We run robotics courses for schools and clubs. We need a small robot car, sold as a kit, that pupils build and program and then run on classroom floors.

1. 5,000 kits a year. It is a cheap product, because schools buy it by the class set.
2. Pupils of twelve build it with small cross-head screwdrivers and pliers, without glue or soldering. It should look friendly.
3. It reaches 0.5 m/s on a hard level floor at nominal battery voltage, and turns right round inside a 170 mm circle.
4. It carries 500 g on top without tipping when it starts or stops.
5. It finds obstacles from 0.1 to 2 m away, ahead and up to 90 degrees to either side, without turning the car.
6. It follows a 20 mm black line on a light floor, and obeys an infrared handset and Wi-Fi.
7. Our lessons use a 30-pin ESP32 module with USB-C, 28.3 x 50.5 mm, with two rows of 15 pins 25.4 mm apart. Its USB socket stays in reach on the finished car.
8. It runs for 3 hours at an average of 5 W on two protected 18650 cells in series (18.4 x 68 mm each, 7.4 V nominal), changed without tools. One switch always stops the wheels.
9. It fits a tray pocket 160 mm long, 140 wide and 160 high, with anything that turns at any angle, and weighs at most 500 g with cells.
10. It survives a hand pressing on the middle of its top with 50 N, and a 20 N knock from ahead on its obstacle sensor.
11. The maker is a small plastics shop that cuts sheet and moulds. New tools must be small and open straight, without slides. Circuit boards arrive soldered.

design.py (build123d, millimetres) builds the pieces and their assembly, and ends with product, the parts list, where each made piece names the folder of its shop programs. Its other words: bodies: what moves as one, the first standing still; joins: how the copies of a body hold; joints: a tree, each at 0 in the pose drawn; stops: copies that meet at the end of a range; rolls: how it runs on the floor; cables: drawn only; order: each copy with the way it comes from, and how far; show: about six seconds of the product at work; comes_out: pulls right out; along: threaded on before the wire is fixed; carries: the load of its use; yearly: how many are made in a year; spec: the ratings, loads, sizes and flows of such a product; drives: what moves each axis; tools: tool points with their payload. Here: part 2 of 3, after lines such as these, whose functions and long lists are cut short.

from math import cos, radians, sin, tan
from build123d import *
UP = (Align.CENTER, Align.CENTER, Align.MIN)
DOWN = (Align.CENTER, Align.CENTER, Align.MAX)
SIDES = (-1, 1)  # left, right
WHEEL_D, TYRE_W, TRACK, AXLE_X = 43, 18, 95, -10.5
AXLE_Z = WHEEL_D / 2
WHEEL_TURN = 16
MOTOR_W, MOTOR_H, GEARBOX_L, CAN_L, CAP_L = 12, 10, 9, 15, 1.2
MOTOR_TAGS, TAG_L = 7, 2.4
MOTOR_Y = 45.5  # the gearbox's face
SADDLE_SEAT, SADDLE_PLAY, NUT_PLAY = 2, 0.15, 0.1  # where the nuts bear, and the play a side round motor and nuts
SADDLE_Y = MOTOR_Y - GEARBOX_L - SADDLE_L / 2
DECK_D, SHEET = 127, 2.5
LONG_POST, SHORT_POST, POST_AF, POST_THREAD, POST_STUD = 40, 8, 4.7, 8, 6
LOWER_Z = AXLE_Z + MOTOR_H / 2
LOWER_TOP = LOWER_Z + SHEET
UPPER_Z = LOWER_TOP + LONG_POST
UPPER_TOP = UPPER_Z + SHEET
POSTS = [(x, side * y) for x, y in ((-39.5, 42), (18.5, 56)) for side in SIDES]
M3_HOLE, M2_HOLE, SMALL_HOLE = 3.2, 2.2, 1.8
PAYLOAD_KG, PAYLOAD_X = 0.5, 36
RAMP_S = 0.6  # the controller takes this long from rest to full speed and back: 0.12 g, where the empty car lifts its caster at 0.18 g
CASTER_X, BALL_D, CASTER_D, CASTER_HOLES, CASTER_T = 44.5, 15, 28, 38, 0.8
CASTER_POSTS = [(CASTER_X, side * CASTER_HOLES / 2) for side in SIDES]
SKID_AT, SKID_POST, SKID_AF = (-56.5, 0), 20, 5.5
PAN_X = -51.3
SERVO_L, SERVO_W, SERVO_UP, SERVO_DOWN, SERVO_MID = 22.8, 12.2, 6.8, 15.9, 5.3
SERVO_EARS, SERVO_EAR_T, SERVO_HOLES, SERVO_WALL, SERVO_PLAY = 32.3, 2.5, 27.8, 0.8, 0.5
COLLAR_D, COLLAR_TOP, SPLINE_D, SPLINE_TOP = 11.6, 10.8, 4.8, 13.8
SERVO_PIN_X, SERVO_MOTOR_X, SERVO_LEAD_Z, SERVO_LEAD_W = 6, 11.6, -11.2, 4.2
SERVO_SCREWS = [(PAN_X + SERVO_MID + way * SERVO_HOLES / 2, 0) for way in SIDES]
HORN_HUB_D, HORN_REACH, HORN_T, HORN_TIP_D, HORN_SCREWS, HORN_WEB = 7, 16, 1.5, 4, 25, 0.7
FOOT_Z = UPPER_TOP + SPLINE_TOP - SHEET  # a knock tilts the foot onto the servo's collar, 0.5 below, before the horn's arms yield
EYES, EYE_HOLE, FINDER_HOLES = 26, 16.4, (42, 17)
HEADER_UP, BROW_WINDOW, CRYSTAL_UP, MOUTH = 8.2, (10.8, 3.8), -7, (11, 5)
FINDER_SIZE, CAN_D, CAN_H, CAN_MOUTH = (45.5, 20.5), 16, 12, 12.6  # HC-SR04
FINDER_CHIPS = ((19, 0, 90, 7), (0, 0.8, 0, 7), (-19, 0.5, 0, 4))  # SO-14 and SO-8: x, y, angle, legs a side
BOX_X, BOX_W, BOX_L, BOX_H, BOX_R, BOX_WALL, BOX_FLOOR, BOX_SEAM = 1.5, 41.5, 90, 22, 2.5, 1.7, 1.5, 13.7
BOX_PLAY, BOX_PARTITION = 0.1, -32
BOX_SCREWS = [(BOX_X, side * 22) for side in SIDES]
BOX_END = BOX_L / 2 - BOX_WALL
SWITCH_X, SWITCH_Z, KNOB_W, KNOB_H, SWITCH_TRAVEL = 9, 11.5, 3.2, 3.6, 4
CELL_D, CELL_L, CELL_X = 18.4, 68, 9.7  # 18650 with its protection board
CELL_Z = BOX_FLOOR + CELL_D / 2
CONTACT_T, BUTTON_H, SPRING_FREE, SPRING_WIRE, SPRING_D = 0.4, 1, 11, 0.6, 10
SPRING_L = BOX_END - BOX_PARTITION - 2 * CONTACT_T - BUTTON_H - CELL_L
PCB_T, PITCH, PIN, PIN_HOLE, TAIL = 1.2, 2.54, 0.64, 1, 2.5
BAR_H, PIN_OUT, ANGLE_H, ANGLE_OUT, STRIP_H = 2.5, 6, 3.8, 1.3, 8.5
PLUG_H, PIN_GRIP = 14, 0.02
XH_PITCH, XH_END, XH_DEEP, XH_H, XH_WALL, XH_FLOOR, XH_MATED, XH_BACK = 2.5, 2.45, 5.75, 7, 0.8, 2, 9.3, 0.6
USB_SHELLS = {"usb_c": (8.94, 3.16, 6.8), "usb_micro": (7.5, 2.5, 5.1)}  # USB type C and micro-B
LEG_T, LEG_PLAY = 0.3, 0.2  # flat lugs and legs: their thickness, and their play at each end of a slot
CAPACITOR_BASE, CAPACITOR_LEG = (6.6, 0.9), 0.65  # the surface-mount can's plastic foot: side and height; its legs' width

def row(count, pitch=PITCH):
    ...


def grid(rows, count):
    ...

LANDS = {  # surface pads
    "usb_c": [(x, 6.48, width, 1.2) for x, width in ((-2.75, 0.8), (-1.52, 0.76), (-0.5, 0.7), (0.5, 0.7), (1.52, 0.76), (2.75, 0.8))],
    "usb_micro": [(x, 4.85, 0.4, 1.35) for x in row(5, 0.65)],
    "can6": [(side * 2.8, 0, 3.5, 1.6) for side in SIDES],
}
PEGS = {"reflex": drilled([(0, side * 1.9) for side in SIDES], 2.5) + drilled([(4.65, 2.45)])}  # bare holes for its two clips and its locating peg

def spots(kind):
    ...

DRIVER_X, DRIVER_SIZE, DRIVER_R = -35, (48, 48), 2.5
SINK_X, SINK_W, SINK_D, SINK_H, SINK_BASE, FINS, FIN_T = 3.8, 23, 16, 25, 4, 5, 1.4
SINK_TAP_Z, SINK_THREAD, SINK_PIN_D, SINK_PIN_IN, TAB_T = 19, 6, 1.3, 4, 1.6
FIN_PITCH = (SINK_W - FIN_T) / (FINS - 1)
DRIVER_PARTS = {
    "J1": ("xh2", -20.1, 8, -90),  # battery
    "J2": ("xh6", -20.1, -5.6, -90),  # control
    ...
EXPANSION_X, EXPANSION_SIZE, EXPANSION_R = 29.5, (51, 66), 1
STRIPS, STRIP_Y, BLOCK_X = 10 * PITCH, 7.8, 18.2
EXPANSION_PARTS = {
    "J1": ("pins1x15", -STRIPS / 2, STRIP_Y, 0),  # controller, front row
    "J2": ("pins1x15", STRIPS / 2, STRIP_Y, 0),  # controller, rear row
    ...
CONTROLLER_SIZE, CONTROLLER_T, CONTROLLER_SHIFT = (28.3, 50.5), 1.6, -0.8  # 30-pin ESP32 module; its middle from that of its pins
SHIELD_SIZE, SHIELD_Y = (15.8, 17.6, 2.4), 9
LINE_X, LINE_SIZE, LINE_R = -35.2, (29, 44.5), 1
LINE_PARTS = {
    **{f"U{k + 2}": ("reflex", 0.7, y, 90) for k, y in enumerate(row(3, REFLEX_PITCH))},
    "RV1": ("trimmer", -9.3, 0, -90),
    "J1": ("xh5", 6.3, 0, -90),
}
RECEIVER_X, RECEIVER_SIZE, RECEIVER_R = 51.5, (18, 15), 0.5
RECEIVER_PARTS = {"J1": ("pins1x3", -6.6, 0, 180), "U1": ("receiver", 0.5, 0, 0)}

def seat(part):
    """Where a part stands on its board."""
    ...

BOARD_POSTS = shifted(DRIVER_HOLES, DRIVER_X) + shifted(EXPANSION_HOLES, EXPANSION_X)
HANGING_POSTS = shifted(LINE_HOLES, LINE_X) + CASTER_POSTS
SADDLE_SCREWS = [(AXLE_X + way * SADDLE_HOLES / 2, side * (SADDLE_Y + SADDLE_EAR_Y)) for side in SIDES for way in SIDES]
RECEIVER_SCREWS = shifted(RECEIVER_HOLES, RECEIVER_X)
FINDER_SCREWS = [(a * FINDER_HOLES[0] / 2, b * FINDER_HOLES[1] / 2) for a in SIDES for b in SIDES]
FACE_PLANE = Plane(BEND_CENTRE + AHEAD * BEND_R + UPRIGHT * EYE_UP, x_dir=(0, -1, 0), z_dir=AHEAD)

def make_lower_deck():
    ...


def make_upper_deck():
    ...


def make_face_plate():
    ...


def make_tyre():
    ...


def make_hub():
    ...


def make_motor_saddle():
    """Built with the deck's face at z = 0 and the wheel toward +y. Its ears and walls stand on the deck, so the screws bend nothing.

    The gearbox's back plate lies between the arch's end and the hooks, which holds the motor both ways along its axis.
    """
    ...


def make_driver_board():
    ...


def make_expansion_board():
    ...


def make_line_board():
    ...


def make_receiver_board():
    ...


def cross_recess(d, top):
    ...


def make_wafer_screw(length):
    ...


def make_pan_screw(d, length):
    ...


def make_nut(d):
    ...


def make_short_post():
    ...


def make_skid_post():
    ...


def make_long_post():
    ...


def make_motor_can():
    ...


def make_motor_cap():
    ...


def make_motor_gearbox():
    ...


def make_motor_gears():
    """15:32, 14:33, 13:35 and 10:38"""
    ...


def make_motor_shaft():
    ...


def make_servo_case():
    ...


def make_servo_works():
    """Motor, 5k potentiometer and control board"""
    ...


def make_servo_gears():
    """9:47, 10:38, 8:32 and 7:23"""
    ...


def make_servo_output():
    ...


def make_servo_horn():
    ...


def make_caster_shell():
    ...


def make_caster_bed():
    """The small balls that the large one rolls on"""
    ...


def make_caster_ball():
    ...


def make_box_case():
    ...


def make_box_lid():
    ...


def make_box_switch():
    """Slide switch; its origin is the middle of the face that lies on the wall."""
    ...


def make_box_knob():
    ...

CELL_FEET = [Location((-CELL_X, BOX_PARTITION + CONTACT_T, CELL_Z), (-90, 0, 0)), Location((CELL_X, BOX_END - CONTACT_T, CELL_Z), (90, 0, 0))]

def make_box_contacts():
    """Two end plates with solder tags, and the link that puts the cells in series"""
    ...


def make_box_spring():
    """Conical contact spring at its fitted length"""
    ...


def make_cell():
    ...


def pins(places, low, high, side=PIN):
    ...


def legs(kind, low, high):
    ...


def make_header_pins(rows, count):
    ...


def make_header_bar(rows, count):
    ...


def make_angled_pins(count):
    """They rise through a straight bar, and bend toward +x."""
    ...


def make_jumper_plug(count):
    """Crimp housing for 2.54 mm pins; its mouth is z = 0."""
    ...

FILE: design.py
def make_shunt():
    with BuildPart() as shunt:
        Box(PITCH - 0.1, 2 * PITCH - 0.1, PIN_OUT + 0.3, align=UP)
        add(pins(grid(1, 2), 0, PIN_OUT + 0.3, PIN - PIN_GRIP), mode=Mode.SUBTRACT)
        with Locations((0, 0, PIN_OUT)):
            Box(PITCH, 1.4, 2.4, mode=Mode.SUBTRACT)
        with Locations((0, 0, PIN_OUT - 1.2)), GridLocations(0, 2 * PITCH, 1, 2):
            Box(PITCH, 0.8, 1.2, mode=Mode.SUBTRACT)  # finger grooves
    return shunt.part


def make_socket_strip():
    with BuildPart() as strip:
        Box(PITCH, 15 * PITCH, STRIP_H, align=UP)
        add(pins(grid(1, 15), STRIP_H - PIN_OUT - 0.5, STRIP_H, PIN - PIN_GRIP), mode=Mode.SUBTRACT)
        add(pins(grid(1, 15), -TAIL, 0))
    return strip.part


def xh_length(count):
    return (count - 1) * XH_PITCH + 2 * XH_END


def make_xh_socket(count):
    """JST XH; its keyed wall looks toward -y."""
    length, places = xh_length(count), spots(f"xh{count}")
    with BuildPart() as socket:
        Box(length, XH_DEEP, XH_H, align=UP)
        with Locations((0, 0, XH_FLOOR)):
            Box(length - 2 * XH_WALL, XH_DEEP - 2 * XH_WALL, XH_H, align=UP, mode=Mode.SUBTRACT)
        with Locations(*[(x, -XH_DEEP / 2, XH_FLOOR + 1) for x, _ in (places[0], places[-1])]):
            Box(1.2, 3 * XH_WALL, XH_H, align=UP, mode=Mode.SUBTRACT)  # keyways
        with Locations(*[(x, -XH_DEEP / 2) for x, _ in places]):
            Box(1.4, 2, 0.6, align=UP, mode=Mode.SUBTRACT)
        add(pins(places, 0, XH_FLOOR), mode=Mode.SUBTRACT)
    return socket.part


def make_xh_pins(count):
    return pins(spots(f"xh{count}"), -TAIL, XH_H - 0.5)


def make_xh_angled_pins(count):
    """For a socket that lies on the board with its mouth toward +y."""
    places = spots(f"xh{count}")
    with BuildPart() as bent:
        add(pins(places, -TAIL, (XH_DEEP + PIN) / 2))
        with Locations(*[(x, y, XH_DEEP / 2) for x, y in places]):
            Box(PIN, XH_BACK + XH_H - 0.5, PIN, align=(Align.CENTER, Align.MIN, Align.CENTER))
    return bent.part


def make_xh_plug(count):
    length, places = xh_length(count), spots(f"xh{count}")
    deep = XH_DEEP - 2 * XH_WALL - 0.1
    with BuildPart() as plug:
        with Locations((0, 0, XH_FLOOR)):
            Box(length - 2 * XH_WALL - 0.1, deep, XH_MATED - XH_FLOOR, align=UP)
        with Locations((0, 0, XH_MATED)):
            Box(length, deep, 0.8, align=DOWN)
        with Locations(*[(x, -deep / 2, XH_FLOOR + 1.2) for x, _ in (places[0], places[-1])]):
            Box(1, 2 * XH_WALL, XH_MATED - XH_FLOOR - 1.2, align=UP)  # keys
        add(pins(places, XH_FLOOR, XH_H - 0.2, PIN - PIN_GRIP), mode=Mode.SUBTRACT)
        add(pins(places, XH_H - 0.5, XH_MATED, 1.9), mode=Mode.SUBTRACT)
    return plug.part


def make_bridge():
    """L298N in Multiwatt 15; its tab's back lies on y = 0."""
    with BuildPart() as chip:
        with Locations((0, 0, SINK_TAP_Z - 14.7)):
            Box(20, 4.9, 10.7, align=(Align.CENTER, Align.MAX, Align.MIN))
            Box(20, TAB_T, 17.5, align=(Align.CENTER, Align.MAX, Align.MIN))
        chamfer(chip.edges().filter_by(Axis.Y).group_by(Axis.Z)[-1], 2.5)
        with Locations(Location((0, 0, SINK_TAP_Z), (90, 0, 0))):
            Hole(1.9)
        add(pins(spots("bridge"), -TAIL, 5, 0.6))
        with Locations(*[(x, y, 5) for x, y in spots("bridge")[::2]]):
            Box(0.6, 5, 0.5, align=(Align.CENTER, Align.MIN, Align.MAX))
    return chip.part


def make_heat_sink():
    """Stock sink for a Multiwatt chip; the chip's face lies on x = 0, the fins point to +x."""
    with BuildPart() as sink:
        with BuildSketch() as section:
            Rectangle(SINK_BASE, SINK_W, align=(Align.MIN, Align.CENTER))
            with GridLocations(0, FIN_PITCH, 1, FINS):
                Rectangle(SINK_D, FIN_T, align=(Align.MIN, Align.CENTER))
            fillet(section.vertices().group_by(Axis.X)[1], FIN_T)
            fillet(section.vertices().group_by(Axis.X)[0] + section.vertices().group_by(Axis.X)[-1], 0.5)
        extrude(amount=SINK_H)
        with Locations(Plane((0, 0, SINK_TAP_Z), z_dir=(1, 0, 0))):
            Cylinder(3 / 2, SINK_THREAD, align=UP, mode=Mode.SUBTRACT)
        with Locations(*spots("sink")):
            Cylinder(SINK_PIN_D / 2, SINK_PIN_IN, align=UP, mode=Mode.SUBTRACT)
    return sink.part


def make_heat_sink_pins():
    with BuildPart() as both:
        with BuildSketch(Plane.XY.offset(-TAIL)), Locations(*spots("sink")):
            Circle(SINK_PIN_D / 2)
        extrude(amount=TAIL + SINK_PIN_IN)
    return both.part


def capacitor_can(d, height):
    with BuildPart() as can:
        Cylinder(d / 2, height, align=UP)
        fillet(can.edges().filter_by(GeomType.CIRCLE), 0.5)
        with Locations((0, 0, 1.4)):
            Torus(d / 2 + 0.1, 0.4, mode=Mode.SUBTRACT)
    return can.part


def make_large_capacitor():
    with BuildPart() as capacitor:
        add(capacitor_can(8, 11.5))
        add(pins(spots("can8"), -TAIL, 0, 0.5))
    return capacitor.part


def make_small_capacitor():
    with BuildPart() as capacitor:
        with Locations((0, 0, CAPACITOR_BASE[1])):
            add(capacitor_can(6.3, 4.8))
        with GridLocations(2, 0, 2, 1):
            Box(CAPACITOR_LEG, CAPACITOR_LEG, CAPACITOR_BASE[1], align=UP)
        with GridLocations(5, 0, 2, 1):
            Box(3, CAPACITOR_LEG, 0.2, align=UP)
    return capacitor.part


def make_capacitor_base():
    side, height = CAPACITOR_BASE
    with BuildPart() as base:
        with BuildSketch() as outline:
            Rectangle(side, side)
            chamfer(outline.vertices().group_by(Axis.X)[0], 1)  # marks plus
        extrude(amount=height)
        add(make_small_capacitor(), mode=Mode.SUBTRACT)
    return base.part


def make_jack():
    """For a 5.5 x 2.1 barrel plug; its mouth lies on y = 0."""
    with BuildPart() as jack:
        Box(9, 3.5, 11, align=(Align.CENTER, Align.MIN, Align.MIN))
        Box(8.4, 14, 6.5, align=(Align.CENTER, Align.MIN, Align.MIN))
        with Locations(Location((0, 0, 6.5), (-90, 0, 0))):
            Cylinder(4.2, 14, align=UP)
            Cylinder(3.15, 11, align=UP, mode=Mode.SUBTRACT)
    return jack.part


def make_jack_contacts():
    with BuildPart() as contacts:
        with Locations(Location((0, 1.5, 6.5), (-90, 0, 0))):
            Cylinder(1, 9.5, align=UP)
        fillet(contacts.edges().sort_by(Axis.Y)[0], 0.8)
        add(legs("jack", -3.5, 0))
        with Locations((*spots("jack")[2], 0)):  # the switch's lug runs up the side
            Box(LEG_T, 3 - 2 * LEG_PLAY, 4.5, align=UP)
            with Locations((0, 0, 4.5)):
                Box(0.5, 3 - 2 * LEG_PLAY, LEG_T, align=(Align.MAX, Align.CENTER, Align.MAX))
    return contacts.part


def usb_shell(width, height, depth):
    """Its mouth lies on y = 0."""
    with BuildPart() as shell:
        with BuildSketch(Plane.XZ), Locations((0, height / 2)):
            RectangleRounded(width, height, 0.42 * height)
        extrude(amount=-depth)
        with BuildSketch(Plane.XZ), Locations((0, height / 2)):
            RectangleRounded(width - 0.6, height - 0.6, 0.42 * height - 0.3)
            Rectangle(width - 2.3, 0.7, mode=Mode.SUBTRACT)  # the tongue
        extrude(amount=1 - depth, mode=Mode.SUBTRACT)
    return shell.part


def make_usb_socket(kind):
    width, height, _ = USB_SHELLS[kind]
    with BuildPart() as socket:
        add(usb_shell(*USB_SHELLS[kind]))
        add(legs(kind, -PCB_T, height / 2))
        for x, y, across, along in LANDS[kind]:  # the contacts' tails
            with Locations((x, y)):
                Box(across - 0.2, along - 0.2, 0.15, align=UP)
        if kind == "usb_micro":  # lips flare its mouth
            with Locations(Location((0, 0.6, height - 0.15), (-35, 0, 0))):
                Box(width - 2, 0.8, 0.25, align=(Align.CENTER, Align.MAX, Align.CENTER))
            for side in SIDES:
                with Locations(Location((side * (width / 2 - 0.15), 0.6, height / 2), (0, 0, side * 35))):
                    Box(0.25, 0.8, 0.8, align=(Align.CENTER, Align.MAX, Align.CENTER))
    return socket.part


def make_reflex_sensor():
    """TCRT5000; the emitter is at its bevelled end."""
    with BuildPart() as sensor:
        with BuildSketch() as outline:
            Rectangle(10.2, 5.8)
            chamfer(outline.vertices().group_by(Axis.X)[0], 1.2)
        extrude(amount=3.8)
        Box(0.6, 5.8, 6.3, align=UP)  # screen between the lenses
        with Locations((2.1, 0, 3.8)):
            add(make_lens())
        add(pins(spots("reflex"), -TAIL, 0, 0.5))
        *clips, (x, y, d, _) = PEGS["reflex"]
        with Locations(*[clip[:2] for clip in clips]):
            Box(1.5, 1.5, TAIL, align=DOWN)
        with Locations((x, y)):
            Cylinder(d / 2 - 0.1, PCB_T, align=DOWN)
    return sensor.part


def make_lens():
    with BuildPart() as lens:
        Cylinder(1.45, 2, align=UP)
        fillet(lens.edges().sort_by(Axis.Z)[-1], 1.3)
    return lens.part


def make_trimmer():
    with BuildPart() as trimmer:
        with BuildSketch(Plane.XY.offset(3.8)):
            Circle(3.2)
            Rectangle(6.4, 3.2, align=(Align.CENTER, Align.MAX))
        extrude(amount=2.2)
    return trimmer.part


def make_trimmer_legs():
    with BuildPart() as three:
        add(pins(spots("trimmer"), -TAIL, 0))
        with Locations(*spots("trimmer")):
            Box(1.4, PIN, 3.8, align=UP)
    return three.part


def make_trimmer_rotor():
    with BuildPart() as rotor:
        with Locations((0, 0, 6)):
            Cylinder(3, 2, align=UP)
        add(cross_recess(3.5, 8), mode=Mode.SUBTRACT)
    return rotor.part


def make_receiver():
    """38 kHz receiver in its shield; it looks toward +x."""
    with BuildPart() as receiver:
        with Locations((0.8, 0, 1.8)):
            Box(4, 6.6, 7.4, align=UP)
        fillet(receiver.edges().filter_by(Axis.Y), 0.5)
        with BuildSketch(Plane.YZ.offset(2.8)), Locations((0, 6)):
            Circle(2.6)
            Rectangle(6, 0.5, rotation=45, mode=Mode.SUBTRACT)
            Rectangle(6, 0.5, rotation=-45, mode=Mode.SUBTRACT)
        extrude(amount=-0.6, mode=Mode.SUBTRACT)
        with Locations((1.5, 0, 3.2)), GridLocations(0, 7.2, 1, 2):
            Sphere(0.7, mode=Mode.SUBTRACT)  # dimples stake the shield
        with Locations((-1.2, 0, 6.4)), GridLocations(0, 6.6, 1, 2):
            Box(3, 0.6, 4.4, mode=Mode.SUBTRACT)  # the shield's sides are cut back
        add(pins(spots("receiver"), -TAIL, 2, 0.5))
    return receiver.part


# ---------------------------------------------------------------- bought modules

CONTROLLER_PINS = [(side * STRIPS / 2, y) for side in SIDES for y in row(15)]
CONTROLLER_END = CONTROLLER_SHIFT - CONTROLLER_SIZE[1] / 2


def make_controller():
    """Board, pin bars and small parts; the origin lies between the bars' undersides."""
    top = BAR_H + CONTROLLER_T
    with BuildPart() as module:
        with BuildSketch(Plane.XY.offset(BAR_H)), Locations((0, CONTROLLER_SHIFT)):
            RectangleRounded(*CONTROLLER_SIZE, 2)
            with GridLocations(23.5, 46, 2, 2):
                Circle(1.3, mode=Mode.SUBTRACT)
        extrude(amount=CONTROLLER_T)
        with GridLocations(STRIPS, 0, 2, 1):
            Box(PITCH, 15 * PITCH, BAR_H, align=UP)
        for x, y, size in ((0, SHIELD_Y + 2.7, (18, 25.5, 0.8)), (4, -11, (4, 9.9, 1.5)), (-5, -10, (3.5, 6.5, 1.6)), (-5, -3, (2.9, 1.6, 1.1)), (4, -3, (2.9, 1.6, 1.1))):
            with Locations((x, y, top)):
                Box(*size, align=UP)  # radio, serial bridge, regulator, transistors
        with Locations((0, CONTROLLER_END + 5.5, top)), GridLocations(15.5, 0, 2, 1):
            Cylinder(0.9, 2.2, align=UP)  # reset and boot buttons
            Box(3, 4, 1.5, align=UP)
        add(pins(CONTROLLER_PINS, 0, top), mode=Mode.SUBTRACT)
    return module.part


def make_controller_metal():
    top = BAR_H + CONTROLLER_T
    with BuildPart() as metal:
        with Locations((0, SHIELD_Y, top + 0.8)):
            Box(*SHIELD_SIZE, align=UP)
        with Locations((0, CONTROLLER_END - 1.2, top)):
            add(usb_shell(*USB_SHELLS["usb_c"]))
    return metal.part


def make_controller_pins():
    return pins(CONTROLLER_PINS, -PIN_OUT, BAR_H + CONTROLLER_T + 1.2)


def make_finder_board():
    """HC-SR04; its front lies on z = 0, and it looks toward +z."""
    with BuildPart() as board:
        with BuildSketch():
            Rectangle(*FINDER_SIZE)
            with Locations(*FINDER_SCREWS):
                Circle(SMALL_HOLE / 2, mode=Mode.SUBTRACT)
            with Locations(*[(x, HEADER_UP) for x in row(4)]):
                Rectangle(PIN, PIN, mode=Mode.SUBTRACT)
        extrude(amount=-PCB_T)
    return board.part


def make_finder_chips():
    with BuildPart() as chips:
        for x, y, angle, count in FINDER_CHIPS:
            with Locations(Location((x, y, -PCB_T), (0, 0, angle))):
                Box(count * PITCH / 2 - 0.2, 3.9, 1.6, align=DOWN)
    return chips.part


def make_finder_metal():
    """Crystal in front; chip legs, resistors and solder joints behind."""
    with BuildPart() as metal:
        with BuildSketch(), Locations((0, CRYSTAL_UP)):
            SlotOverall(10.2, 3.9)
        extrude(amount=3.4)
        for x, y, angle, count in FINDER_CHIPS:
            with Locations(Location((x, y, -PCB_T), (0, 0, angle))), GridLocations(PITCH / 2, 4.9, count, 2):
                Box(0.45, 1, 0.9, align=DOWN)
        with Locations((0, 0.5, -PCB_T)), GridLocations(16, 1.8, 2, 8):
            Box(2, 1, 0.5, align=DOWN)
        with Locations((0, 0, -PCB_T)), GridLocations(EYES, 10, 2, 2):
            Cone(0.3, 1.1, 1, align=DOWN)
        with Locations((0, CRYSTAL_UP, -PCB_T)), GridLocations(4.9, 0, 2, 1):
            Cone(0.3, 0.9, 1, align=DOWN)
    return metal.part


def make_transducer():
    with BuildPart() as can:
        Cylinder(CAN_D / 2, CAN_H, align=UP)
        fillet(can.edges().sort_by(Axis.Z)[-1], 0.7)
        with Locations((0, 0, CAN_H)):
            Hole(CAN_MOUTH / 2, 6)
        with Locations((0, 0, CAN_H - 6)):
            Cone(1, 3.5, 3, align=UP)  # resonator
    return can.part


def make_transducer_mesh():
    with BuildPart() as mesh:
        with BuildSketch(Plane.XY.offset(CAN_H - 0.6)):
            Circle(CAN_MOUTH / 2)
            with Locations(*[(x, y) for x in row(11, 1.05) for y in row(11, 1.05) if x * x + y * y < 30]):
                Rectangle(0.5, 0.5, mode=Mode.SUBTRACT)
        extrude(amount=0.2)
    return mesh.part


# ---------------------------------------------------------------- places

FLIP = Location((0, 0, 0), (180, 0, 0))
DRIVER = Location((DRIVER_X, 0, LOWER_TOP + SHORT_POST))
EXPANSION = Location((EXPANSION_X, 0, LOWER_TOP + SHORT_POST))
LINE = Location((LINE_X, 0, LOWER_Z - SHORT_POST)) * FLIP
RECEIVER = Location((RECEIVER_X, 0, UPPER_TOP))
SERVO = Location((PAN_X, 0, UPPER_TOP))
HEAD = Location((PAN_X, 0, FOOT_Z))
FINDER = HEAD * FACE_PLANE.location
FINDER_HEADER = FINDER * Location(Plane((0, HEADER_UP, -PCB_T), x_dir=(0, 1, 0), z_dir=(0, 0, -1)))
BOX = Location((BOX_X, 0, UPPER_TOP))
SWITCH = BOX * Location((SWITCH_X, -BOX_END, SWITCH_Z))
CASTER = Location((CASTER_X, 0, BALL_D / 2))
SKID = Location((*SKID_AT, LOWER_Z - SKID_POST))
CONTROLLER = EXPANSION * Location((0, STRIP_Y, PCB_T + STRIP_H))
SINK = DRIVER * seat(DRIVER_PARTS["HS1"])
MOTORS = [Location(Plane((AXLE_X, side * MOTOR_Y, AXLE_Z), x_dir=(1, 0, 0), z_dir=(0, side, 0))) for side in SIDES]
SHAFTS = [motor * Location((0, 0, 0), (0, 0, side * WHEEL_TURN)) for motor, side in zip(MOTORS, SIDES)]
SADDLES = [Location(Plane((AXLE_X, side * SADDLE_Y, LOWER_Z), x_dir=(-side, 0, 0), z_dir=(0, 0, -1))) for side in SIDES]
WHEELS = [shaft * Location((0, 0, TRACK / 2 - MOTOR_Y)) for shaft in SHAFTS]
ON_ANGLED_PINS = Location((ANGLE_OUT, 0, ANGLE_H), (0, 90, 0))
LYING = Location((0, XH_BACK, XH_DEEP / 2), (-90, 0, 0))  # an angled XH socket on its pins


def driver(*names):
    return [DRIVER * seat(DRIVER_PARTS[name]) for name in names]


def expansion(*names):
    return [EXPANSION * seat(EXPANSION_PARTS[name]) for name in names]


def line(*names):
    return [LINE * seat(LINE_PARTS[name]) for name in names]


def receiver(name):
    return RECEIVER * seat(RECEIVER_PARTS[name])


def on_block(name, row_at, column_at, angle=0):
    """A plug on a block of 3 x 13 pins; rows and columns count from 0 at the front left."""
    return expansion(name)[0] * Location(((row_at - 1) * PITCH, (column_at - 6) * PITCH, BAR_H), (0, 0, angle))


def above(places, z):
    return [Location((x, y, z)) for x, y in places]


def below(places, z):
    return [place * FLIP for place in above(places, z)]


LINE_SOCKET, SUPPLY_SOCKET = line("J1")[0] * LYING, expansion("J11")[0] * LYING
HEAD_PLUGS = [FINDER_HEADER * ON_ANGLED_PINS * Location((0, y, 0)) for y in row(4)]
RECEIVER_PLUGS = [receiver("J1") * ON_ANGLED_PINS * Location((0, y, 0)) for y in row(3)]
CONTROL_PLUG = on_block("J3", 2, 2.5)
LINE_SIGNAL_PLUG, LINE_SUPPLY_PLUG = on_block("J3", 2, 9), on_block("J3", 0.5, 8, 90)
SERVO_PLUG, FINDER_PLUG, ECHO_PLUG, REMOTE_PLUG = (on_block("J4", 1, column, -90) for column in (5, 6, 7, 8))

if __name__ == "__main__":
    long_post, short_post, deck_screw, board_screw = make_long_post(), make_short_post(), make_wafer_screw(6), make_wafer_screw(5)
    m2_screw, m2_nut, m3_screw, m3_nut = make_pan_screw(2, 8), make_nut(2), make_wafer_screw(8), make_nut(3)
    spline_screw, finder_screw, finder_nut, horn_screw = make_pan_screw(2, 5), make_pan_screw(1.6, 10), make_nut(1.6), make_pan_screw(1.4, 4)
    short_m2_screw, caster_screw = make_pan_screw(2, 6), make_wafer_screw(4)
    tyre, hub, saddle = make_tyre(), make_hub(), make_motor_saddle()
    can, cap, gearbox, gears, shaft = make_motor_can(), make_motor_cap(), make_motor_gearbox(), make_motor_gears(), make_motor_shaft()
    xh2_socket, xh2_pins, xh2_plug = make_xh_socket(2), make_xh_pins(2), make_xh_plug(2)
    block_bar, block_pins, bus_bar, bus_pins = make_header_bar(3, 13), make_header_pins(3, 13), make_header_bar(2, 4), make_header_pins(2, 4)
    strip, small_capacitor, capacitor_base, sensor, lens = make_socket_strip(), make_small_capacitor(), make_capacitor_base(), make_reflex_sensor(), make_lens()
    plug1, plug3 = make_jumper_plug(1), make_jumper_plug(3)
    cell, spring, transducer, mesh = make_cell(), make_box_spring(), make_transducer(), make_transducer_mesh()
    eyes = [FINDER * Location((side * EYES / 2, 0, 0)) for side in SIDES]
    cell_feet = [BOX * foot for foot in CELL_FEET]
    board_top, hanging = LOWER_TOP + SHORT_POST + PCB_T, LOWER_Z - SHORT_POST
    assembly = Compound(children=[
        Location((0, 0, LOWER_Z)) * make_lower_deck(),  # Lower deck-1
        Location((0, 0, UPPER_Z)) * make_upper_deck(),  # Upper deck-1
        *[place * long_post for place in above(POSTS, LOWER_TOP)],  # Long post
        *[place * m3_nut for place in below(POSTS, LOWER_Z)],  # Post nut
        *[place * short_post for place in above(BOARD_POSTS, LOWER_TOP) + above(HANGING_POSTS, hanging)],  # Short post
        *[place * deck_screw for place in below(BOARD_POSTS, LOWER_Z) + above(HANGING_POSTS, LOWER_TOP) + above(POSTS, UPPER_TOP)],  # Deck screw
        *[place * board_screw for place in above(BOARD_POSTS, board_top) + below(HANGING_POSTS[:2], hanging - PCB_T)],  # Board screw
        *[place * caster_screw for place in below(CASTER_POSTS, hanging - CASTER_T)],  # Caster screw
        *[place * can for place in MOTORS],  # Motor can
        *[place * cap for place in MOTORS],  # Motor brush cap
        *[place * gearbox for place in MOTORS],  # Motor gearbox
        *[place * gears for place in MOTORS],  # Motor gears
        *[place * shaft for place in SHAFTS],  # Motor shaft
        *[place * saddle for place in SADDLES],  # Motor saddle
        *[place * hub for place in WHEELS],  # Wheel hub
        *[place * tyre for place in WHEELS],  # Tyre
        *[place * m2_screw for place in above(SADDLE_SCREWS, LOWER_TOP) + above(SERVO_SCREWS, UPPER_TOP + SERVO_EAR_T)],  # M2 screw
        *[place * m2_nut for place in below(SADDLE_SCREWS, LOWER_Z - SADDLE_SEAT) + below(SERVO_SCREWS + RECEIVER_SCREWS, UPPER_Z)],  # M2 nut
        CASTER * make_caster_shell(),  # Caster shell-1
        CASTER * make_caster_bed(),  # Caster ball bed-1
        CASTER * make_caster_ball(),  # Caster ball-1
        SKID * make_skid_post(),  # Skid post-1
        SKID * FLIP * make_pan_screw(3, 6),  # Skid tip-1
        DRIVER * make_driver_board(),  # Driver board-1
        *[place * xh2_socket for place in driver("J1", "J3", "J4", "J5", "J6", "J7")],  # Two-way socket
        *[place * xh2_pins for place in driver("J1", "J3", "J4", "J5", "J6", "J7")],  # Two-way socket pins
        *[place * xh2_plug for place in driver("J1", "J3", "J5", "J7") + [SUPPLY_SOCKET]],  # Two-way plug
        driver("J2")[0] * make_xh_socket(6),  # Six-way socket-1
        driver("J2")[0] * make_xh_pins(6),  # Six-way socket pins-1
        driver("J2")[0] * make_xh_plug(6),  # Six-way plug-1
        driver("U1")[0] * make_bridge(),  # Bridge chip-1
        driver("C1")[0] * make_large_capacitor(),  # Large capacitor-1
        SINK * make_heat_sink(),  # Heat sink-1
        SINK * make_heat_sink_pins(),  # Heat sink pins-1
        SINK * Location((-TAB_T, 0, SINK_TAP_Z), (0, -90, 0)) * deck_screw,  # Deck screw-16
        SKID * Location((0, 0, SKID_POST + SHEET)) * deck_screw,  # Deck screw-17
        EXPANSION * make_expansion_board(),  # Expansion board-1
        *[place * strip for place in expansion("J1", "J2")],  # Socket strip
        *[place * block_bar for place in expansion("J3", "J4")],  # Pin block bar
        *[place * block_pins for place in expansion("J3", "J4")],  # Pin block pins
        *[place * bus_bar for place in expansion("J5", "J6")],  # Bus header bar
        *[place * bus_pins for place in expansion("J5", "J6")],  # Bus header pins
        expansion("J7")[0] * make_header_bar(1, 3),  # Shunt header bar-1
        expansion("J7")[0] * make_header_pins(1, 3),  # Shunt header pins-1
        expansion("J7")[0] * Location((0, -PITCH / 2, BAR_H)) * make_shunt(),  # Shunt-1
        expansion("J8")[0] * make_jack(),  # Barrel jack-1
        expansion("J8")[0] * make_jack_contacts(),  # Barrel jack contacts-1
        expansion("J9")[0] * make_usb_socket("usb_c"),  # USB C socket-1
        expansion("J10")[0] * make_usb_socket("usb_micro"),  # Micro USB socket-1
        *[place * small_capacitor for place in expansion("C1", "C2")],  # Small capacitor
        *[place * capacitor_base for place in expansion("C1", "C2")],  # Small capacitor base
        SUPPLY_SOCKET * xh2_socket,  # Supply socket-1
        expansion("J11")[0] * make_xh_angled_pins(2),  # Supply socket pins-1
        CONTROLLER * make_controller(),  # Controller-1
        CONTROLLER * make_controller_metal(),  # Controller shield and socket-1
        CONTROLLER * make_controller_pins(),  # Controller pins-1
        LINE * make_line_board(),  # Line board-1
        *[place * sensor for place in line("U2", "U3", "U4")],  # Reflex sensor
        *[place * Location((-2.1, 0, 3.8)) * lens for place in line("U2", "U3", "U4")],  # Reflex emitter
        line("RV1")[0] * make_trimmer(),  # Trimmer-1
        line("RV1")[0] * make_trimmer_legs(),  # Trimmer legs-1
        line("RV1")[0] * make_trimmer_rotor(),  # Trimmer rotor-1
        LINE_SOCKET * make_xh_socket(5),  # Five-way socket-1
        line("J1")[0] * make_xh_angled_pins(5),  # Five-way socket pins-1
        LINE_SOCKET * make_xh_plug(5),  # Five-way plug-1
        RECEIVER * make_receiver_board(),  # Receiver board-1
        receiver("U1") * make_receiver(),  # Infrared receiver-1
        receiver("J1") * make_header_bar(1, 3),  # Receiver header bar-1
        receiver("J1") * make_angled_pins(3),  # Receiver header pins-1
        *[place * short_m2_screw for place in above(RECEIVER_SCREWS, UPPER_TOP + PCB_T)],  # Short M2 screw
        BOX * make_box_case(),  # Cell box-1
        BOX * make_box_lid(),  # Cell box lid-1
        BOX * make_box_contacts(),  # Cell box contacts-1
        *[place * spring for place in cell_feet],  # Cell box spring
        SWITCH * make_box_switch(),  # Power switch-1
        SWITCH * Location((SWITCH_TRAVEL / 2, 0, 0)) * make_box_knob(),  # Power switch knob-1
        *[place * Location((0, 0, SPRING_L)) * cell for place in cell_feet],  # Cell
        *[place * m3_screw for place in above(BOX_SCREWS, UPPER_TOP + BOX_FLOOR)],  # Box screw
        *[place * m3_nut for place in below(BOX_SCREWS, UPPER_Z)],  # Box nut
        SERVO * make_servo_case(),  # Servo case-1
        SERVO * make_servo_works(),  # Servo motor and board-1
        SERVO * make_servo_gears(),  # Servo gears-1
        SERVO * make_servo_output(),  # Servo output-1
        SERVO * make_servo_horn(),  # Servo horn-1
        SERVO * Location((0, 0, SPLINE_TOP + HORN_WEB)) * spline_screw,  # Spline screw-1
        HEAD * make_face_plate(),  # Face plate-1
        *[HEAD * place * horn_screw for place in below([(0, side * HORN_SCREWS / 2) for side in SIDES], 0)],  # Horn screw
        FINDER * make_finder_board(),  # Range finder board-1
        FINDER * make_finder_chips(),  # Range finder chips-1
        FINDER * make_finder_metal(),  # Range finder crystal and joints-1
        FINDER_HEADER * make_header_bar(1, 4),  # Range finder header-1
        FINDER_HEADER * make_angled_pins(4),  # Range finder pins-1
        *[place * transducer for place in eyes],  # Transducer
        *[place * mesh for place in eyes],  # Transducer mesh
        *[FINDER * place * finder_screw for place in above(FINDER_SCREWS, SHEET)],  # Face screw
        *[FINDER * place * finder_nut for place in below(FINDER_SCREWS, -PCB_T)],  # Face nut
        *[place * plug1 for place in HEAD_PLUGS + RECEIVER_PLUGS],  # Single jumper plug
        LINE_SUPPLY_PLUG * make_jumper_plug(2),  # Double jumper plug-1
        *[place * plug3 for place in (LINE_SIGNAL_PLUG, SERVO_PLUG, FINDER_PLUG, ECHO_PLUG, REMOTE_PLUG)],  # Triple jumper plug
        CONTROL_PLUG * make_jumper_plug(6),  # Control jumper plug-1
    ])


# ---------------------------------------------------------------- product

def copies(piece, first, last=None):
    return [f"{piece}-{k}" for k in range(first, (last or first) + 1)]


def one(*pieces, copy=1):
    return [f"{piece}-{copy}" for piece in pieces]


def made(folder, material, finish):
    return {"folder": folder, "material": material, "finish": finish}


def bought(name, material, finish, grams, **more):
    return {"bought": name, "material": material, "finish": finish, "grams": grams, **more}


def thread(male, d, pitch, start, end):
    return {"male": male, "d": d, "pitch": pitch, "from": list(start), "to": list(end)}


def post(kind, length, grams, *studs):
    return bought(f"hexagon standoff M3 x {length}, {kind}, {POST_AF} across flats, brass", "brass", "brass", grams,
                  threads=[thread(False, 3, 0.5, (0, 0, length - POST_THREAD), (0, 0, length)), *studs])


def wafer_screw(length):
    return bought(f"wafer-head screw M3 x {length}, cross recess", "steel", "nickel", 0.45, threads=[thread(True, 3, 0.5, (0, 0, 0), (0, 0, -length))])


BLACK, WHITE, GLOSS = "black plastic", "white plastic", "#0c0c0e gloss plastic"
GEARMOTOR = "GA12-N20 gear motor 51:1, 6 V 0.4 A stalled, 300 rpm, D shaft 3 x 9.3"

HOBBY_SERVO = "SG90 hobby servo 9 g, 180 deg, 5 V 0.7 A stalled, 0.15 N m"
BALL_CASTER = "ball castor 15, pressed steel, two-hole flange 38, steel ball, 10 kg"
CELL_BOX = f"battery holder with lid and switch 2 x 18650, {BOX_L} x {BOX_W} x {BOX_H}, 7.4 V 3 A, two M3 holes in the floor, springs {SPRING_FREE} free"
ESP32 = "ESP32 controller module, 30 pins, USB-C, Wi-Fi, 5 V 0.6 W"
HC_SR04 = "ultrasonic range finder module HC-SR04, 5 V 15 mA"
TCRT5000 = "reflective infrared sensor TCRT5000"
TRIMMER = "trimmer potentiometer RM-065, 10k"
JACK = "barrel jack DC-005, 5.5 x 2.1, 2.5 A"
HEAT_SINK = f"heat sink {SINK_W} x {SINK_D} x {SINK_H} for TO-220 and Multiwatt, black, tapped M3, two solder pins, 14 K/W"
CHIP_CAPACITOR = "surface-mount polymer capacitor 100 uF 16 V, 30 milliohm, 6.3 x 5.7"


def xh_socket(name, count, kind):
    socket = f"JST XH board socket, {count} ways, {kind}, 3 A"
    return {f"{name} socket": bought(socket, "PA66", WHITE, 0.07 * count), f"{name} socket pins": bought(socket, "brass", "tin", 0.03 * count)}


def xh(name, count, kind):
    return {**xh_socket(name, count, kind), f"{name} plug": bought(f"JST XH crimp plug, {count} ways, 3 A", "PA66", WHITE, 0.1 * count)}


def header(name, rows, count, kind="straight"):
    sold = f"{kind} pin header {rows}x{count}, 2.54 mm pitch, 3 A"
    return {f"{name} bar": bought(sold, "PBT", BLACK, 0.02 * rows * count), f"{name} pins": bought(sold, "brass", "tin", 0.04 * rows * count)}


def jumper_plug(count):
    return bought(f"crimp plug 1x{count}, 2.54 mm pitch, 3 A", "PBT", BLACK, 0.13 * count)


PIECES = {
    "Lower deck": made("lower_deck", "PC", GLOSS),
    "Upper deck": made("upper_deck", "PC", GLOSS),
    "Face plate": made("face_plate", "PC", GLOSS),
    "Wheel hub": made("hub", "ABS", WHITE),
    "Tyre": made("tyre", "rubber NR", "black rubber"),
    "Motor saddle": made("motor_saddle", "ABS", WHITE),
    "Driver board": made("driver_board", "FR4", BLACK),
    "Expansion board": made("expansion_board", "FR4", BLACK),
    "Line board": made("line_board", "FR4", BLACK),
    "Receiver board": made("receiver_board", "FR4", BLACK),
    "Long post": post(f"male-female, stud {POST_STUD}", LONG_POST, 6.3, thread(True, 3, 0.5, (0, 0, 0), (0, 0, -POST_STUD))),
    "Short post": post("female-female", SHORT_POST, 0.85),
    "Skid post": bought(f"hexagon standoff M3 x {SKID_POST}, female-female, {SKID_AF} across flats, nylon", "PA66", BLACK, 0.43,
                        threads=[thread(False, 3, 0.5, (0, 0, 0), (0, 0, SKID_POST))]),
    "Skid tip": bought("pan-head screw M3 x 6, cross recess, nylon", "PA66", BLACK, 0.12, threads=[thread(True, 3, 0.5, (0, 0, 0), (0, 0, -6))]),
    "Deck screw": wafer_screw(6),
    "Board screw": wafer_screw(5),
    "Caster screw": wafer_screw(4),
    "Box screw": wafer_screw(8),
    **{name: {"bought": size, "finish": "nickel"} for name, size in {
        "M2 screw": "ISO7045 M2x8", "Short M2 screw": "ISO7045 M2x6", "Spline screw": "ISO7045 M2x5", "M2 nut": "ISO4032 M2",
        "Box nut": "ISO4032 M3", "Post nut": "ISO4032 M3", "Face screw": "ISO7045 M1.6x10", "Face nut": "ISO4032 M1.6"}.items()},
    "Horn screw": {"bought": "TAPPING 1.4x4", "finish": "nickel"},
    "Motor can": bought(GEARMOTOR, "steel", "zinc steel", 5.6),
    "Motor brush cap": bought(GEARMOTOR, "PA66", BLACK, 0.3),
    "Motor gearbox": bought(GEARMOTOR, "brass", "brass", 2.8),
    "Motor gears": bought(GEARMOTOR, "steel", "blackened steel", 0.4),
    "Motor shaft": bought(GEARMOTOR, "steel", "steel", 0.8),
    "Servo case": bought(HOBBY_SERVO, "PC", "#1838b8 translucent plastic", 2.8),
    "Servo motor and board": bought(HOBBY_SERVO, "steel", "zinc steel", 5),
    "Servo gears": bought(HOBBY_SERVO, "acetal (POM)", WHITE, 0.5),
    "Servo output": bought(HOBBY_SERVO, "acetal (POM)", WHITE, 0.4, threads=[thread(False, 2, 0.4, (0, 0, SPLINE_TOP), (0, 0, SPLINE_TOP - 5))]),
    "Servo horn": bought("servo horn, two arms, 21-tooth spline 4.8", "acetal (POM)", WHITE, 0.4),
    "Caster shell": bought(BALL_CASTER, "steel", "zinc steel", 19),
    "Caster ball bed": bought(BALL_CASTER, "bearing steel", "chrome", 2),
    "Caster ball": bought(BALL_CASTER, "bearing steel", "chrome", 13.8),
    "Cell box": bought(CELL_BOX, "PP", "#232325 plastic", 17),
    "Cell box lid": bought(CELL_BOX, "PP", "#232325 plastic", 8),
    "Cell box contacts": bought(CELL_BOX, "steel", "nickel", 2.3),
    "Cell box spring": bought(CELL_BOX, "spring steel", "nickel", 0.3),
    "Power switch": bought(CELL_BOX, "steel", "nickel", 0.6),
    "Power switch knob": bought(CELL_BOX, "acetal (POM)", BLACK, 0.1),
    "Cell": bought("lithium-ion cell 18650, 3.7 V 2600 mAh, with protection circuit", "steel", "#2f6fd0 plastic", 46),
    **xh("Two-way", 2, "upright"), **xh("Six-way", 6, "upright"), **xh("Five-way", 5, "angled"), **xh_socket("Supply", 2, "angled"),
    **header("Pin block", 3, 13), **header("Bus header", 2, 4), **header("Shunt header", 1, 3), **header("Receiver header", 1, 3, "angled"),
    "Socket strip": bought("socket strip 1x15, 2.54 mm pitch, 8.5 mm high, 3 A", "PBT", BLACK, 0.7),
    "Shunt": bought("jumper shunt, 2.54 mm pitch, 3 A", "PBT", "#d8d010 plastic", 0.1),
    "Single jumper plug": jumper_plug(1), "Double jumper plug": jumper_plug(2), "Triple jumper plug": jumper_plug(3), "Control jumper plug": jumper_plug(6),
    "Bridge chip": bought("dual H-bridge L298N, Multiwatt 15, 2 A a channel", "epoxy", BLACK, 5),
    "Heat sink": bought(HEAT_SINK, "aluminium 6063-T6", "black anodised", 11.9, threads=[thread(False, 3, 0.5, (0, 0, SINK_TAP_Z), (SINK_THREAD, 0, SINK_TAP_Z))]),
    "Heat sink pins": bought(HEAT_SINK, "brass", "tin", 0.15),
    "Large capacitor": bought("electrolytic capacitor 220 uF 25 V, 8 x 11.5", "aluminium", "aluminium", 0.9),
    "Small capacitor": bought(CHIP_CAPACITOR, "aluminium", "aluminium", 0.3), "Small capacitor base": bought(CHIP_CAPACITOR, "PPS", BLACK, 0.05),
    "Barrel jack": bought(JACK, "PBT", BLACK, 1), "Barrel jack contacts": bought(JACK, "brass", "nickel", 0.35),
    "USB C socket": bought("USB type C board socket USB4125, six contacts, power only, 5 V 3 A", "stainless steel", "nickel", 0.5, inside=BLACK),
    "Micro USB socket": bought("USB micro-B board socket 105017, 5 V 1.8 A", "stainless steel", "nickel", 0.25, inside=BLACK),
    "Controller": bought(ESP32, "FR4", BLACK, 6.5),
    "Controller shield and socket": bought(ESP32, "nickel silver", "nickel", 2, inside=BLACK),
    "Controller pins": bought(ESP32, "brass", "tin", 1.2),
    "Reflex sensor": bought(TCRT5000, "PC", BLACK, 0.25), "Reflex emitter": bought(TCRT5000, "epoxy", "#3f78d8 plastic", 0.03),
    "Trimmer": bought(TRIMMER, "PBT", "#1478c8 plastic", 0.15), "Trimmer legs": bought(TRIMMER, "brass", "tin", 0.1), "Trimmer rotor": bought(TRIMMER, "PA66", WHITE, 0.06),
    "Infrared receiver": bought("infrared receiver 38 kHz in a metal shield, 2.7 to 5.5 V", "steel", "nickel", 0.5, inside=BLACK),
    "Range finder board": bought(HC_SR04, "FR4", "#14508c plastic", 2.1),
    "Range finder chips": bought(HC_SR04, "epoxy", BLACK, 0.4),
    "Range finder crystal and joints": bought(HC_SR04, "steel", "nickel", 0.7),
    "Range finder header": bought(HC_SR04, "PBT", BLACK, 0.1),
    "Range finder pins": bought(HC_SR04, "brass", "tin", 0.2),
    "Transducer": bought(HC_SR04, "aluminium", "aluminium", 2.5),
    "Transducer mesh": bought(HC_SR04, "steel", "#303030 paint", 0.05),
}

FINDER_UNIT = one("Range finder board", "Range finder chips", "Range finder crystal and joints", "Range finder header", "Range finder pins") + copies("Transducer", 1, 2) + copies("Transducer mesh", 1, 2)
MOTOR_UNIT = ("Motor can", "Motor brush cap", "Motor gearbox", "Motor gears", "Motor shaft")
TOP, UNDER, LEFT, RIGHT, FRONT, REAR = [0, 0, 1], [0, 0, -1], [0, -1, 0], [0, 1, 0], [-1, 0, 0], [1, 0, 0]

# What is soldered to each board: one list a part, the copy that carries its leads first
SOLDERED = {
    "Driver board-1": [*[one("Two-way socket pins", "Two-way socket", copy=k) for k in range(1, 7)], one("Six-way socket pins", "Six-way socket"),
                       one("Large capacitor"), one("Bridge chip"), one("Heat sink pins", "Heat sink")],
    "Expansion board-1": [*[one(*part, copy=k) for part in (("Socket strip",), ("Pin block pins", "Pin block bar"), ("Bus header pins", "Bus header bar"), ("Small capacitor", "Small capacitor base")) for k in (1, 2)],
                          one("Shunt header pins", "Shunt header bar"), one("Barrel jack contacts", "Barrel jack"), one("USB C socket"), one("Micro USB socket"),
                          one("Supply socket pins", "Supply socket")],
    "Line board-1": [*[one("Reflex sensor", "Reflex emitter", copy=k) for k in (1, 2, 3)], one("Trimmer legs", "Trimmer", "Trimmer rotor"), one("Five-way socket pins", "Five-way socket")],
    "Receiver board-1": [one("Infrared receiver"), one("Receiver header pins", "Receiver header bar")],
}
PLUGGED = [
    *[(f"Two-way plug-{k + 1}", f"Two-way socket pins-{n}") for k, n in enumerate((1, 2, 4, 6))],
    ("Six-way plug-1", "Six-way socket pins-1"), ("Five-way plug-1", "Five-way socket pins-1"), ("Shunt-1", "Shunt header pins-1"),
    ("Two-way plug-5", "Supply socket pins-1"), *[(plug, "Receiver header pins-1") for plug in copies("Single jumper plug", 5, 7)],
    *[(plug, "Pin block pins-1") for plug in ("Double jumper plug-1", "Triple jumper plug-1", "Control jumper plug-1")],
    *[(plug, "Pin block pins-2") for plug in copies("Triple jumper plug", 2, 5)],
    *[(plug, "Range finder pins-1") for plug in copies("Single jumper plug", 1, 4)],
    *[("Controller pins-1", strip) for strip in copies("Socket strip", 1, 2)],
]


def put(names, way, travel):
    return {"put": names, "from": list(way), "travel": travel}


def board_steps(board, way):
    return [{"put": [board]}, *[put(part, way, 20) for part in SOLDERED[board]]]


def fastened(parts, way, fasteners, other_way):
    """One part at a time, held while its fastener goes on."""
    return [step for part, fastener in zip(parts, fasteners) for step in (put([part], way, 15), put([fastener], other_way, 15))]


def motor_steps(k):
    """Nuts and motor are pressed into the saddle, and the three go under the deck as one."""
    saddle = [{"put": one("Motor saddle", copy=k)}, put(copies("M2 nut", 2 * k - 1, 2 * k), UNDER, 15), put(one(*MOTOR_UNIT, copy=k), TOP, 20)]
    return [{"group": f"drive {k}", "steps": saddle}, put([f"@drive {k}"], UNDER, 20), put(copies("M2 screw", 2 * k - 1, 2 * k), TOP, 15)]


def wire_ends(plug, places, *heights):
    """Each wire's way from its contact out of a plug: points, each with its direction."""
    return [[((plug * Location((x, y, z))).position, Plane(plug).z_dir) for z in heights] for x, y in places]


def jumper_ends(plug, count):
    return wire_ends(plug, grid(1, count), PIN_OUT, PLUG_H)


def xh_ends(plug, count):
    return wire_ends(plug, spots(f"xh{count}"), XH_H - 0.5, XH_MATED)


def rounded(vector):
    return [round(v, 2) for v in vector]


def wire(colour, d, start, way, end, body="chassis"):
    through = [*[[body, rounded(point), rounded(out)] for point, out in start], *[["chassis", rounded(point)] for point in way],
               *[["chassis", rounded(point), rounded(-out)] for point, out in reversed(end)]]
    return {"d": d, "finish": f"{colour} plastic", "through": through}


def loom(colours, d, starts, way, ends, body="chassis"):
    """Wires side by side. way: their middle line, each point with the direction across the loom."""
    return [wire(colour, d, start, [Vector(point) + Vector(across).normalized() * shift for point, across in way], end, body)
            for colour, shift, start, end in zip(colours, row(len(colours), d + 0.05), starts, ends)]


RED, ORANGE, BROWN, YELLOW, VIOLET = "#d82818", "#f08c1e", "#5c3020", "#c8a828", "#8c4a94"
X, Y, Z = (1, 0, 0), (0, 1, 0), (0, 0, 1)
SWITCH_TAGS = wire_ends(SWITCH * Location((0, 0, 0), (-90, 0, 0)), [(-4, 0), (4, 0)], 6.5)
CONTACT_TAGS = wire_ends(BOX * Location((0, BOX_PARTITION, CELL_Z), (90, 0, 0)), [(-CELL_X, 0), (CELL_X, 0)], 2.5)
MOTOR_ENDS = [wire_ends(motor * FLIP, [(way * MOTOR_TAGS / 2, 0) for way in SIDES], GEARBOX_L + CAN_L + CAP_L + TAG_L) for motor in MOTORS]
SERVO_ENDS = wire_ends(SERVO * Location((SERVO_MID - SERVO_L / 2, 0, SERVO_LEAD_Z), (0, -90, 0)), [(0, y) for y in row(3, 1.15)], -0.5)

# Supply rails
#   Battery: two 18650 cells, 7.4 V (8.4 V full), each with its protection; 1.7 A with both motors and the servo stalled, 2 A polyfuse on the driver.
#     The box switch is the stop: it always cuts the wheels, and the other rails unless the barrel jack or a USB socket feeds the expansion board.
#     It reaches the expansion board from driver J7 to expansion J11, with a keyed XH plug at each end; no open pin header carries it.
#   5 V logic: 78L05 on the driver, 40 mA, for the L298N alone.
#   5 V: TPS5430 on the expansion board, 3 A, for the servo (0.7 A stalled), the controller (0.25 A), the range finder and the receiver.
#   3.3 V: AMS1117 on the expansion board, 0.8 A, for the line sensor (40 mA).
# Loads, and what reaches them
#   Left and right motor, 0.4 A stalled: L298N channels B and A, 2 A each, which drop 2 V and leave 5.4 to 6.4 V; motor leads from driver J3 and J5. No brakes, no encoders.
#   L298N inputs: GPIO 13, 12, 14, 27, 26 and 25; control loom from expansion J3 to driver J2.
#   Servo: GPIO 5; its own lead to expansion J4.
#   Range finder: trigger GPIO 18, echo GPIO 19 through a divider; head ribbon to J4, arched for the pan.
#   Infrared receiver: GPIO 21 through a divider; receiver lead to J4.
#   Line sensors: GPIO 35, 34 and 39; line lead to J3.
BATTERY_ENDS, LEFT_ENDS = xh_ends(driver("J1")[0], 2), xh_ends(driver("J3")[0], 2)
CABLES = [
    # cell to switch, inside the box
    wire(RED, 1.2, CONTACT_TAGS[1], [], SWITCH_TAGS[1]),
    # battery leads, to the driver: they leave under the lid's tab, and arch close to the box, clear of the head's sweep
    wire(RED, 1.4, SWITCH_TAGS[0], [(2, -35, 83), (-8, -38.5, 82), (-11.5, -44, 81), (-13.5, -48, 79.5), (-19.5, -49.5, 77.5), (-27, -48.5, 75), (-32, -43.5, 74), (-31, -33.5, 77),
                                    (-28, -21.5, 84.5), (-26, -10.5, 91.5), (-26.6, 0, 93), (-27.5, 8.5, 88.5), (-28, 9.5, 80.5), (-27, 9, 72), (-27.5, 10.5, 66), (-35, 14, 62.5),
                                    (-46, 13, 57.5), (-53.5, 10.5, 53.5)], BATTERY_ENDS[0]),
    wire("black", 1.4, CONTACT_TAGS[0], [(-11.5, -39.5, 82.8), (-12.6, -44, 82), (-14.5, -46.5, 80.8), (-21.5, -47.5, 78.5), (-27, -45, 76.5), (-27.5, -37, 78.5), (-25.5, -24.5, 85),
                                         (-24.3, -10.5, 93), (-26.5, -4.5, 94.6), (-26.3, 4.5, 94), (-25.5, 10, 91.5), (-27, 14, 87), (-28, 13, 80.5), (-27, 11, 73), (-26, 11.8, 67), (-33, 15.5, 61),
                                         (-46, 12, 55.5), (-53, 7.8, 53)], BATTERY_ENDS[1]),
    # motor leads
    wire(RED, 1.3, MOTOR_ENDS[0][0], [(-7.5, -11.5, 23), (-6, -11.5, 29), (-9, -19, 35.5), (-10.5, -26.5, 43.5), (-17, -28, 51), (-28, -26, 56.5), (-38, -23, 58), (-43, -20, 55.5)], LEFT_ENDS[1]),
    wire("black", 1.3, MOTOR_ENDS[0][1], [(-4, -13, 23.5), (-4.5, -13, 29), (-8, -22, 33), (-14, -27, 37), (-23, -28.5, 44.5), (-36, -29, 45.5), (-47, -28, 47), (-55, -25, 50.5), (-55.5, -21, 53.5),
                                          (-51, -19.5, 55.5)], LEFT_ENDS[0]),
    *loom([RED, "black"], 1.3, MOTOR_ENDS[1],
          [((-6, 11, 25), X), ((-5.5, 11.5, 31), X), ((-6, 20, 38), X), ((-10, 26, 46), (1, 0.5, 0.5)), ((-22, 26, 53), (0, 1, 0.5)), ((-38, 22, 55), (-0.3, 1, 0.5))], xh_ends(driver("J5")[0], 2)),
    # control loom
    *loom(["black"] * 6, 1.2, xh_ends(driver("J2")[0], 6),
          [((-53, -9, 53.5), (0, -1, -0.2)), ((-48.5, -18, 59.5), (-0.5, -1, 0.3)), ((-41, -26, 63), (-0.7, -1, 0.5)), ((-29, -28, 63), (0, -1, 0.7)), ((-15, -20, 61.5), (0.7, -1, 0.3)),
           ((-2, -7, 61.5), (0.6, -1, 0)), ((8, -0.5, 61.5), (0, -1, 0))], jumper_ends(CONTROL_PLUG, 6)[::-1]),
    # supply to the expansion board
    *loom([RED, "black"], 1.4, xh_ends(driver("J7")[0], 2),
          [((-12, 19, 55), (1, 1, 0)), ((-7, 28, 58), (1, 0, 0)), ((0, 37, 55), (0.7, -0.7, 0.7)), ((14, 39, 54), (0.2, 0, 1)), ((26, 40.5, 47), (0.8, 0.4, 0.6))], xh_ends(SUPPLY_SOCKET, 2)),
    # servo lead; its loop leaves room for a plug in the controller's USB socket
    *loom([ORANGE, RED, BROWN], 1.1, SERVO_ENDS,
          [((-62, -2.5, 58.5), (0, 1, -1)), ((-62.5, -8, 56.5), (0.3, 0, -1)), ((-56, -11.5, 57.5), (0, 0.3, -1)), ((-44, -12, 62), (0, 0.5, -1)), ((-32, -16, 66.5), Y), ((-16, -17, 66.5), Y),
           ((-6, -22, 64), (1, 1, 0)), ((-7, -30, 54.5), X), ((-5, -36.5, 45.5), (1, 0, 0.7)), ((3, -40.5, 41), (0.4, 0, 1)), ((12, -41.5, 39.5), Z), ((25, -38, 42), (-0.4, 0, 1)),
           ((37, -31.5, 47.5), (-1, 0, 1)), ((44.5, -27.5, 58.5), (-1, 0, 0.7)), ((46.5, -19, 65), (-0.2, -0.3, 1)), ((47.5, -4, 64.5), X)], jumper_ends(SERVO_PLUG, 3)),
    # head ribbon: ground, echo, trigger, supply
    *loom(["black", "white", "grey", VIOLET], 1.3, [jumper_ends(plug, 1)[0] for plug in HEAD_PLUGS],
          [*[(point, LEFT) for point in ((-53, -1.5, 135), (-45, -3, 137.7), (-36.4, -3.5, 133), (-30, -3, 121), (-27.3, -2.5, 107), (-24.5, -2, 93), (-23.5, -3, 80), (-21.5, -3, 71.5),
                                         (-15, -1, 66), (0, 4, 66), (22, 9, 63))], ((39, 11.5, 62.5), (-0.5, -1, 0))],
          [jumper_ends(FINDER_PLUG, 3)[2], jumper_ends(ECHO_PLUG, 3)[0], jumper_ends(FINDER_PLUG, 3)[0], jumper_ends(FINDER_PLUG, 3)[1]], body="head"),
    # receiver lead
    *loom([ORANGE, RED, BROWN], 1.2, [jumper_ends(plug, 1)[0] for plug in RECEIVER_PLUGS],
          [((25, 0, 73.5), LEFT), ((24, 4, 68), LEFT), ((17, 16, 66.5), (-1, -1, 0)), ((10, 30, 58), FRONT), ((9, 42, 47), FRONT), ((14, 49, 42.5), (-1, 1, 0)),
           ((24, 50.5, 46), Y), ((32, 48, 58), (1, 1, 0)), ((41, 37, 65), X), ((46.5, 23, 63.5), X)], jumper_ends(REMOTE_PLUG, 3)),
    # line lead: ground, supply and three signals
    *loom([BROWN, RED, ORANGE, YELLOW, YELLOW], 1.2, xh_ends(LINE_SOCKET, 5),
          [((-9, 0, 15), Y), ((-1, 0, 21), Y), ((0.5, 2, 29), Y), ((-0.5, 10, 36), (1, 1, -1)), ((-1.5, 24, 42), X), ((-1, 31, 52), X), ((4, 28, 60.5), (1, 0.5, 0)), ((9.5, 21, 62), (1, 0.7, 0))],
          jumper_ends(LINE_SUPPLY_PLUG, 2)[::-1] + jumper_ends(LINE_SIGNAL_PLUG, 3)),
]

product = {
    "name": "Two-deck round robot car",
    "yearly": 5000,
    "pieces": PIECES,
    "bodies": {
        "chassis": ["Lower deck-1"],
        "left wheel": one("Motor shaft", "Wheel hub", "Tyre"),
        "right wheel": one("Motor shaft", "Wheel hub", "Tyre", copy=2),
        "caster ball": one("Caster ball"),
        "head": one("Servo output", "Servo horn", "Spline screw", "Face plate") + FINDER_UNIT + copies("Horn screw", 1, 2)
                + copies("Face screw", 1, 4) + copies("Face nut", 1, 4) + copies("Single jumper plug", 1, 4),
        "switch knob": one("Power switch knob"),
        "lid": one("Cell box lid"),
    },
    "joins": [
        *[[part[0], board, "solder"] for board, parts in SOLDERED.items() for part in parts],
        *[[*one(part, "Controller"), "solder"] for part in ("Controller pins", "Controller shield and socket")],
        *[[plug, pins_of, "press"] for plug, pins_of in PLUGGED],
        *[[*part, "press"] for parts in SOLDERED.values() for part in parts if " bar-" in part[-1]],
        [*one("Power switch", "Cell box"), "press"],  # pushed into its slot by the box's maker
        *[[*one("Wheel hub", "Motor shaft", copy=k), "press"] for k in (1, 2)],
        *[[nut, f"Motor saddle-{k}", "press"] for k in (1, 2) for nut in copies("M2 nut", 2 * k - 1, 2 * k)],
        *[[*one("Tyre", "Wheel hub", copy=k), "press"] for k in (1, 2)],  # stretched on, with a bead on each side of the hub's band
    ],
    "joints": [
        *[{"name": name, "type": "hinge", "on": "chassis", "moves": name, "at": [AXLE_X, side * TRACK / 2, AXLE_Z], "axis": LEFT}
          for name, side in zip(("left wheel", "right wheel"), SIDES)],
        {"name": "caster", "type": "hinge", "on": "chassis", "moves": "caster ball", "at": [CASTER_X, 0, BALL_D / 2], "axis": LEFT},
        {"name": "head pan", "type": "hinge", "on": "chassis", "moves": "head", "at": [PAN_X, 0, FOOT_Z], "axis": TOP, "range": [-90, 90]},
        {"name": "power", "type": "slide", "on": "chassis", "moves": "switch knob", "at": rounded(SWITCH.position), "axis": FRONT, "range": [0, SWITCH_TRAVEL]},
        {"name": "lid", "type": "slide", "on": "chassis", "moves": "lid", "at": [BOX_X, 0, UPPER_TOP + BOX_SEAM], "axis": LEFT, "range": [0, BOX_L], "comes_out": True},
    ],
    "stops": [
        *[{"joint": "power", "at": at, "between": one("Power switch knob", "Power switch")} for at in (0, SWITCH_TRAVEL)],
        {"joint": "lid", "at": 0, "between": one("Cell box lid", "Cell box")},
    ],
    "drives": [  # the controller ramps the wheels' pulse width at every start, stop and reversal, and never shorts a running motor
        *[{"joint": name, "by": one("Motor gearbox", "Motor shaft", copy=k), "rated": 0.01, "peak": 0.04, "speed": 1800, "ramp_s": RAMP_S}
          for name, k in (("left wheel", 1), ("right wheel", 2))],
        {"joint": "head pan", "by": one("Servo case", "Servo output"), "rated": 0.05, "peak": 0.15, "speed": 500},
    ],
    "tools": [{"on": "Upper deck-1", "at": [PAYLOAD_X, 0, UPPER_TOP], "payload_kg": PAYLOAD_KG}],
    "carries": [{"on": ["Upper deck-1"], "newtons": round(9.81 * PAYLOAD_KG, 1), "at": [PAYLOAD_X, 0, UPPER_TOP]}],
    "rolls": {"along": FRONT, "wheels": [["left wheel", "Tyre-1"], ["right wheel", "Tyre-2"], ["caster", "Caster ball-1"]]},
    "cables": CABLES,
    "order": [
        {"put": ["Lower deck-1"]},
        *motor_steps(1), *motor_steps(2),
        *fastened(copies("Short post", 8, 11), UNDER, copies("Deck screw", 8, 11), TOP),
        *fastened(copies("Short post", 1, 7) + copies("Long post", 1, 4), TOP, copies("Deck screw", 1, 7) + copies("Post nut", 1, 4), UNDER),
        *fastened(one("Skid post"), UNDER, one("Deck screw", copy=17), TOP), put(one("Skid tip"), UNDER, 15),
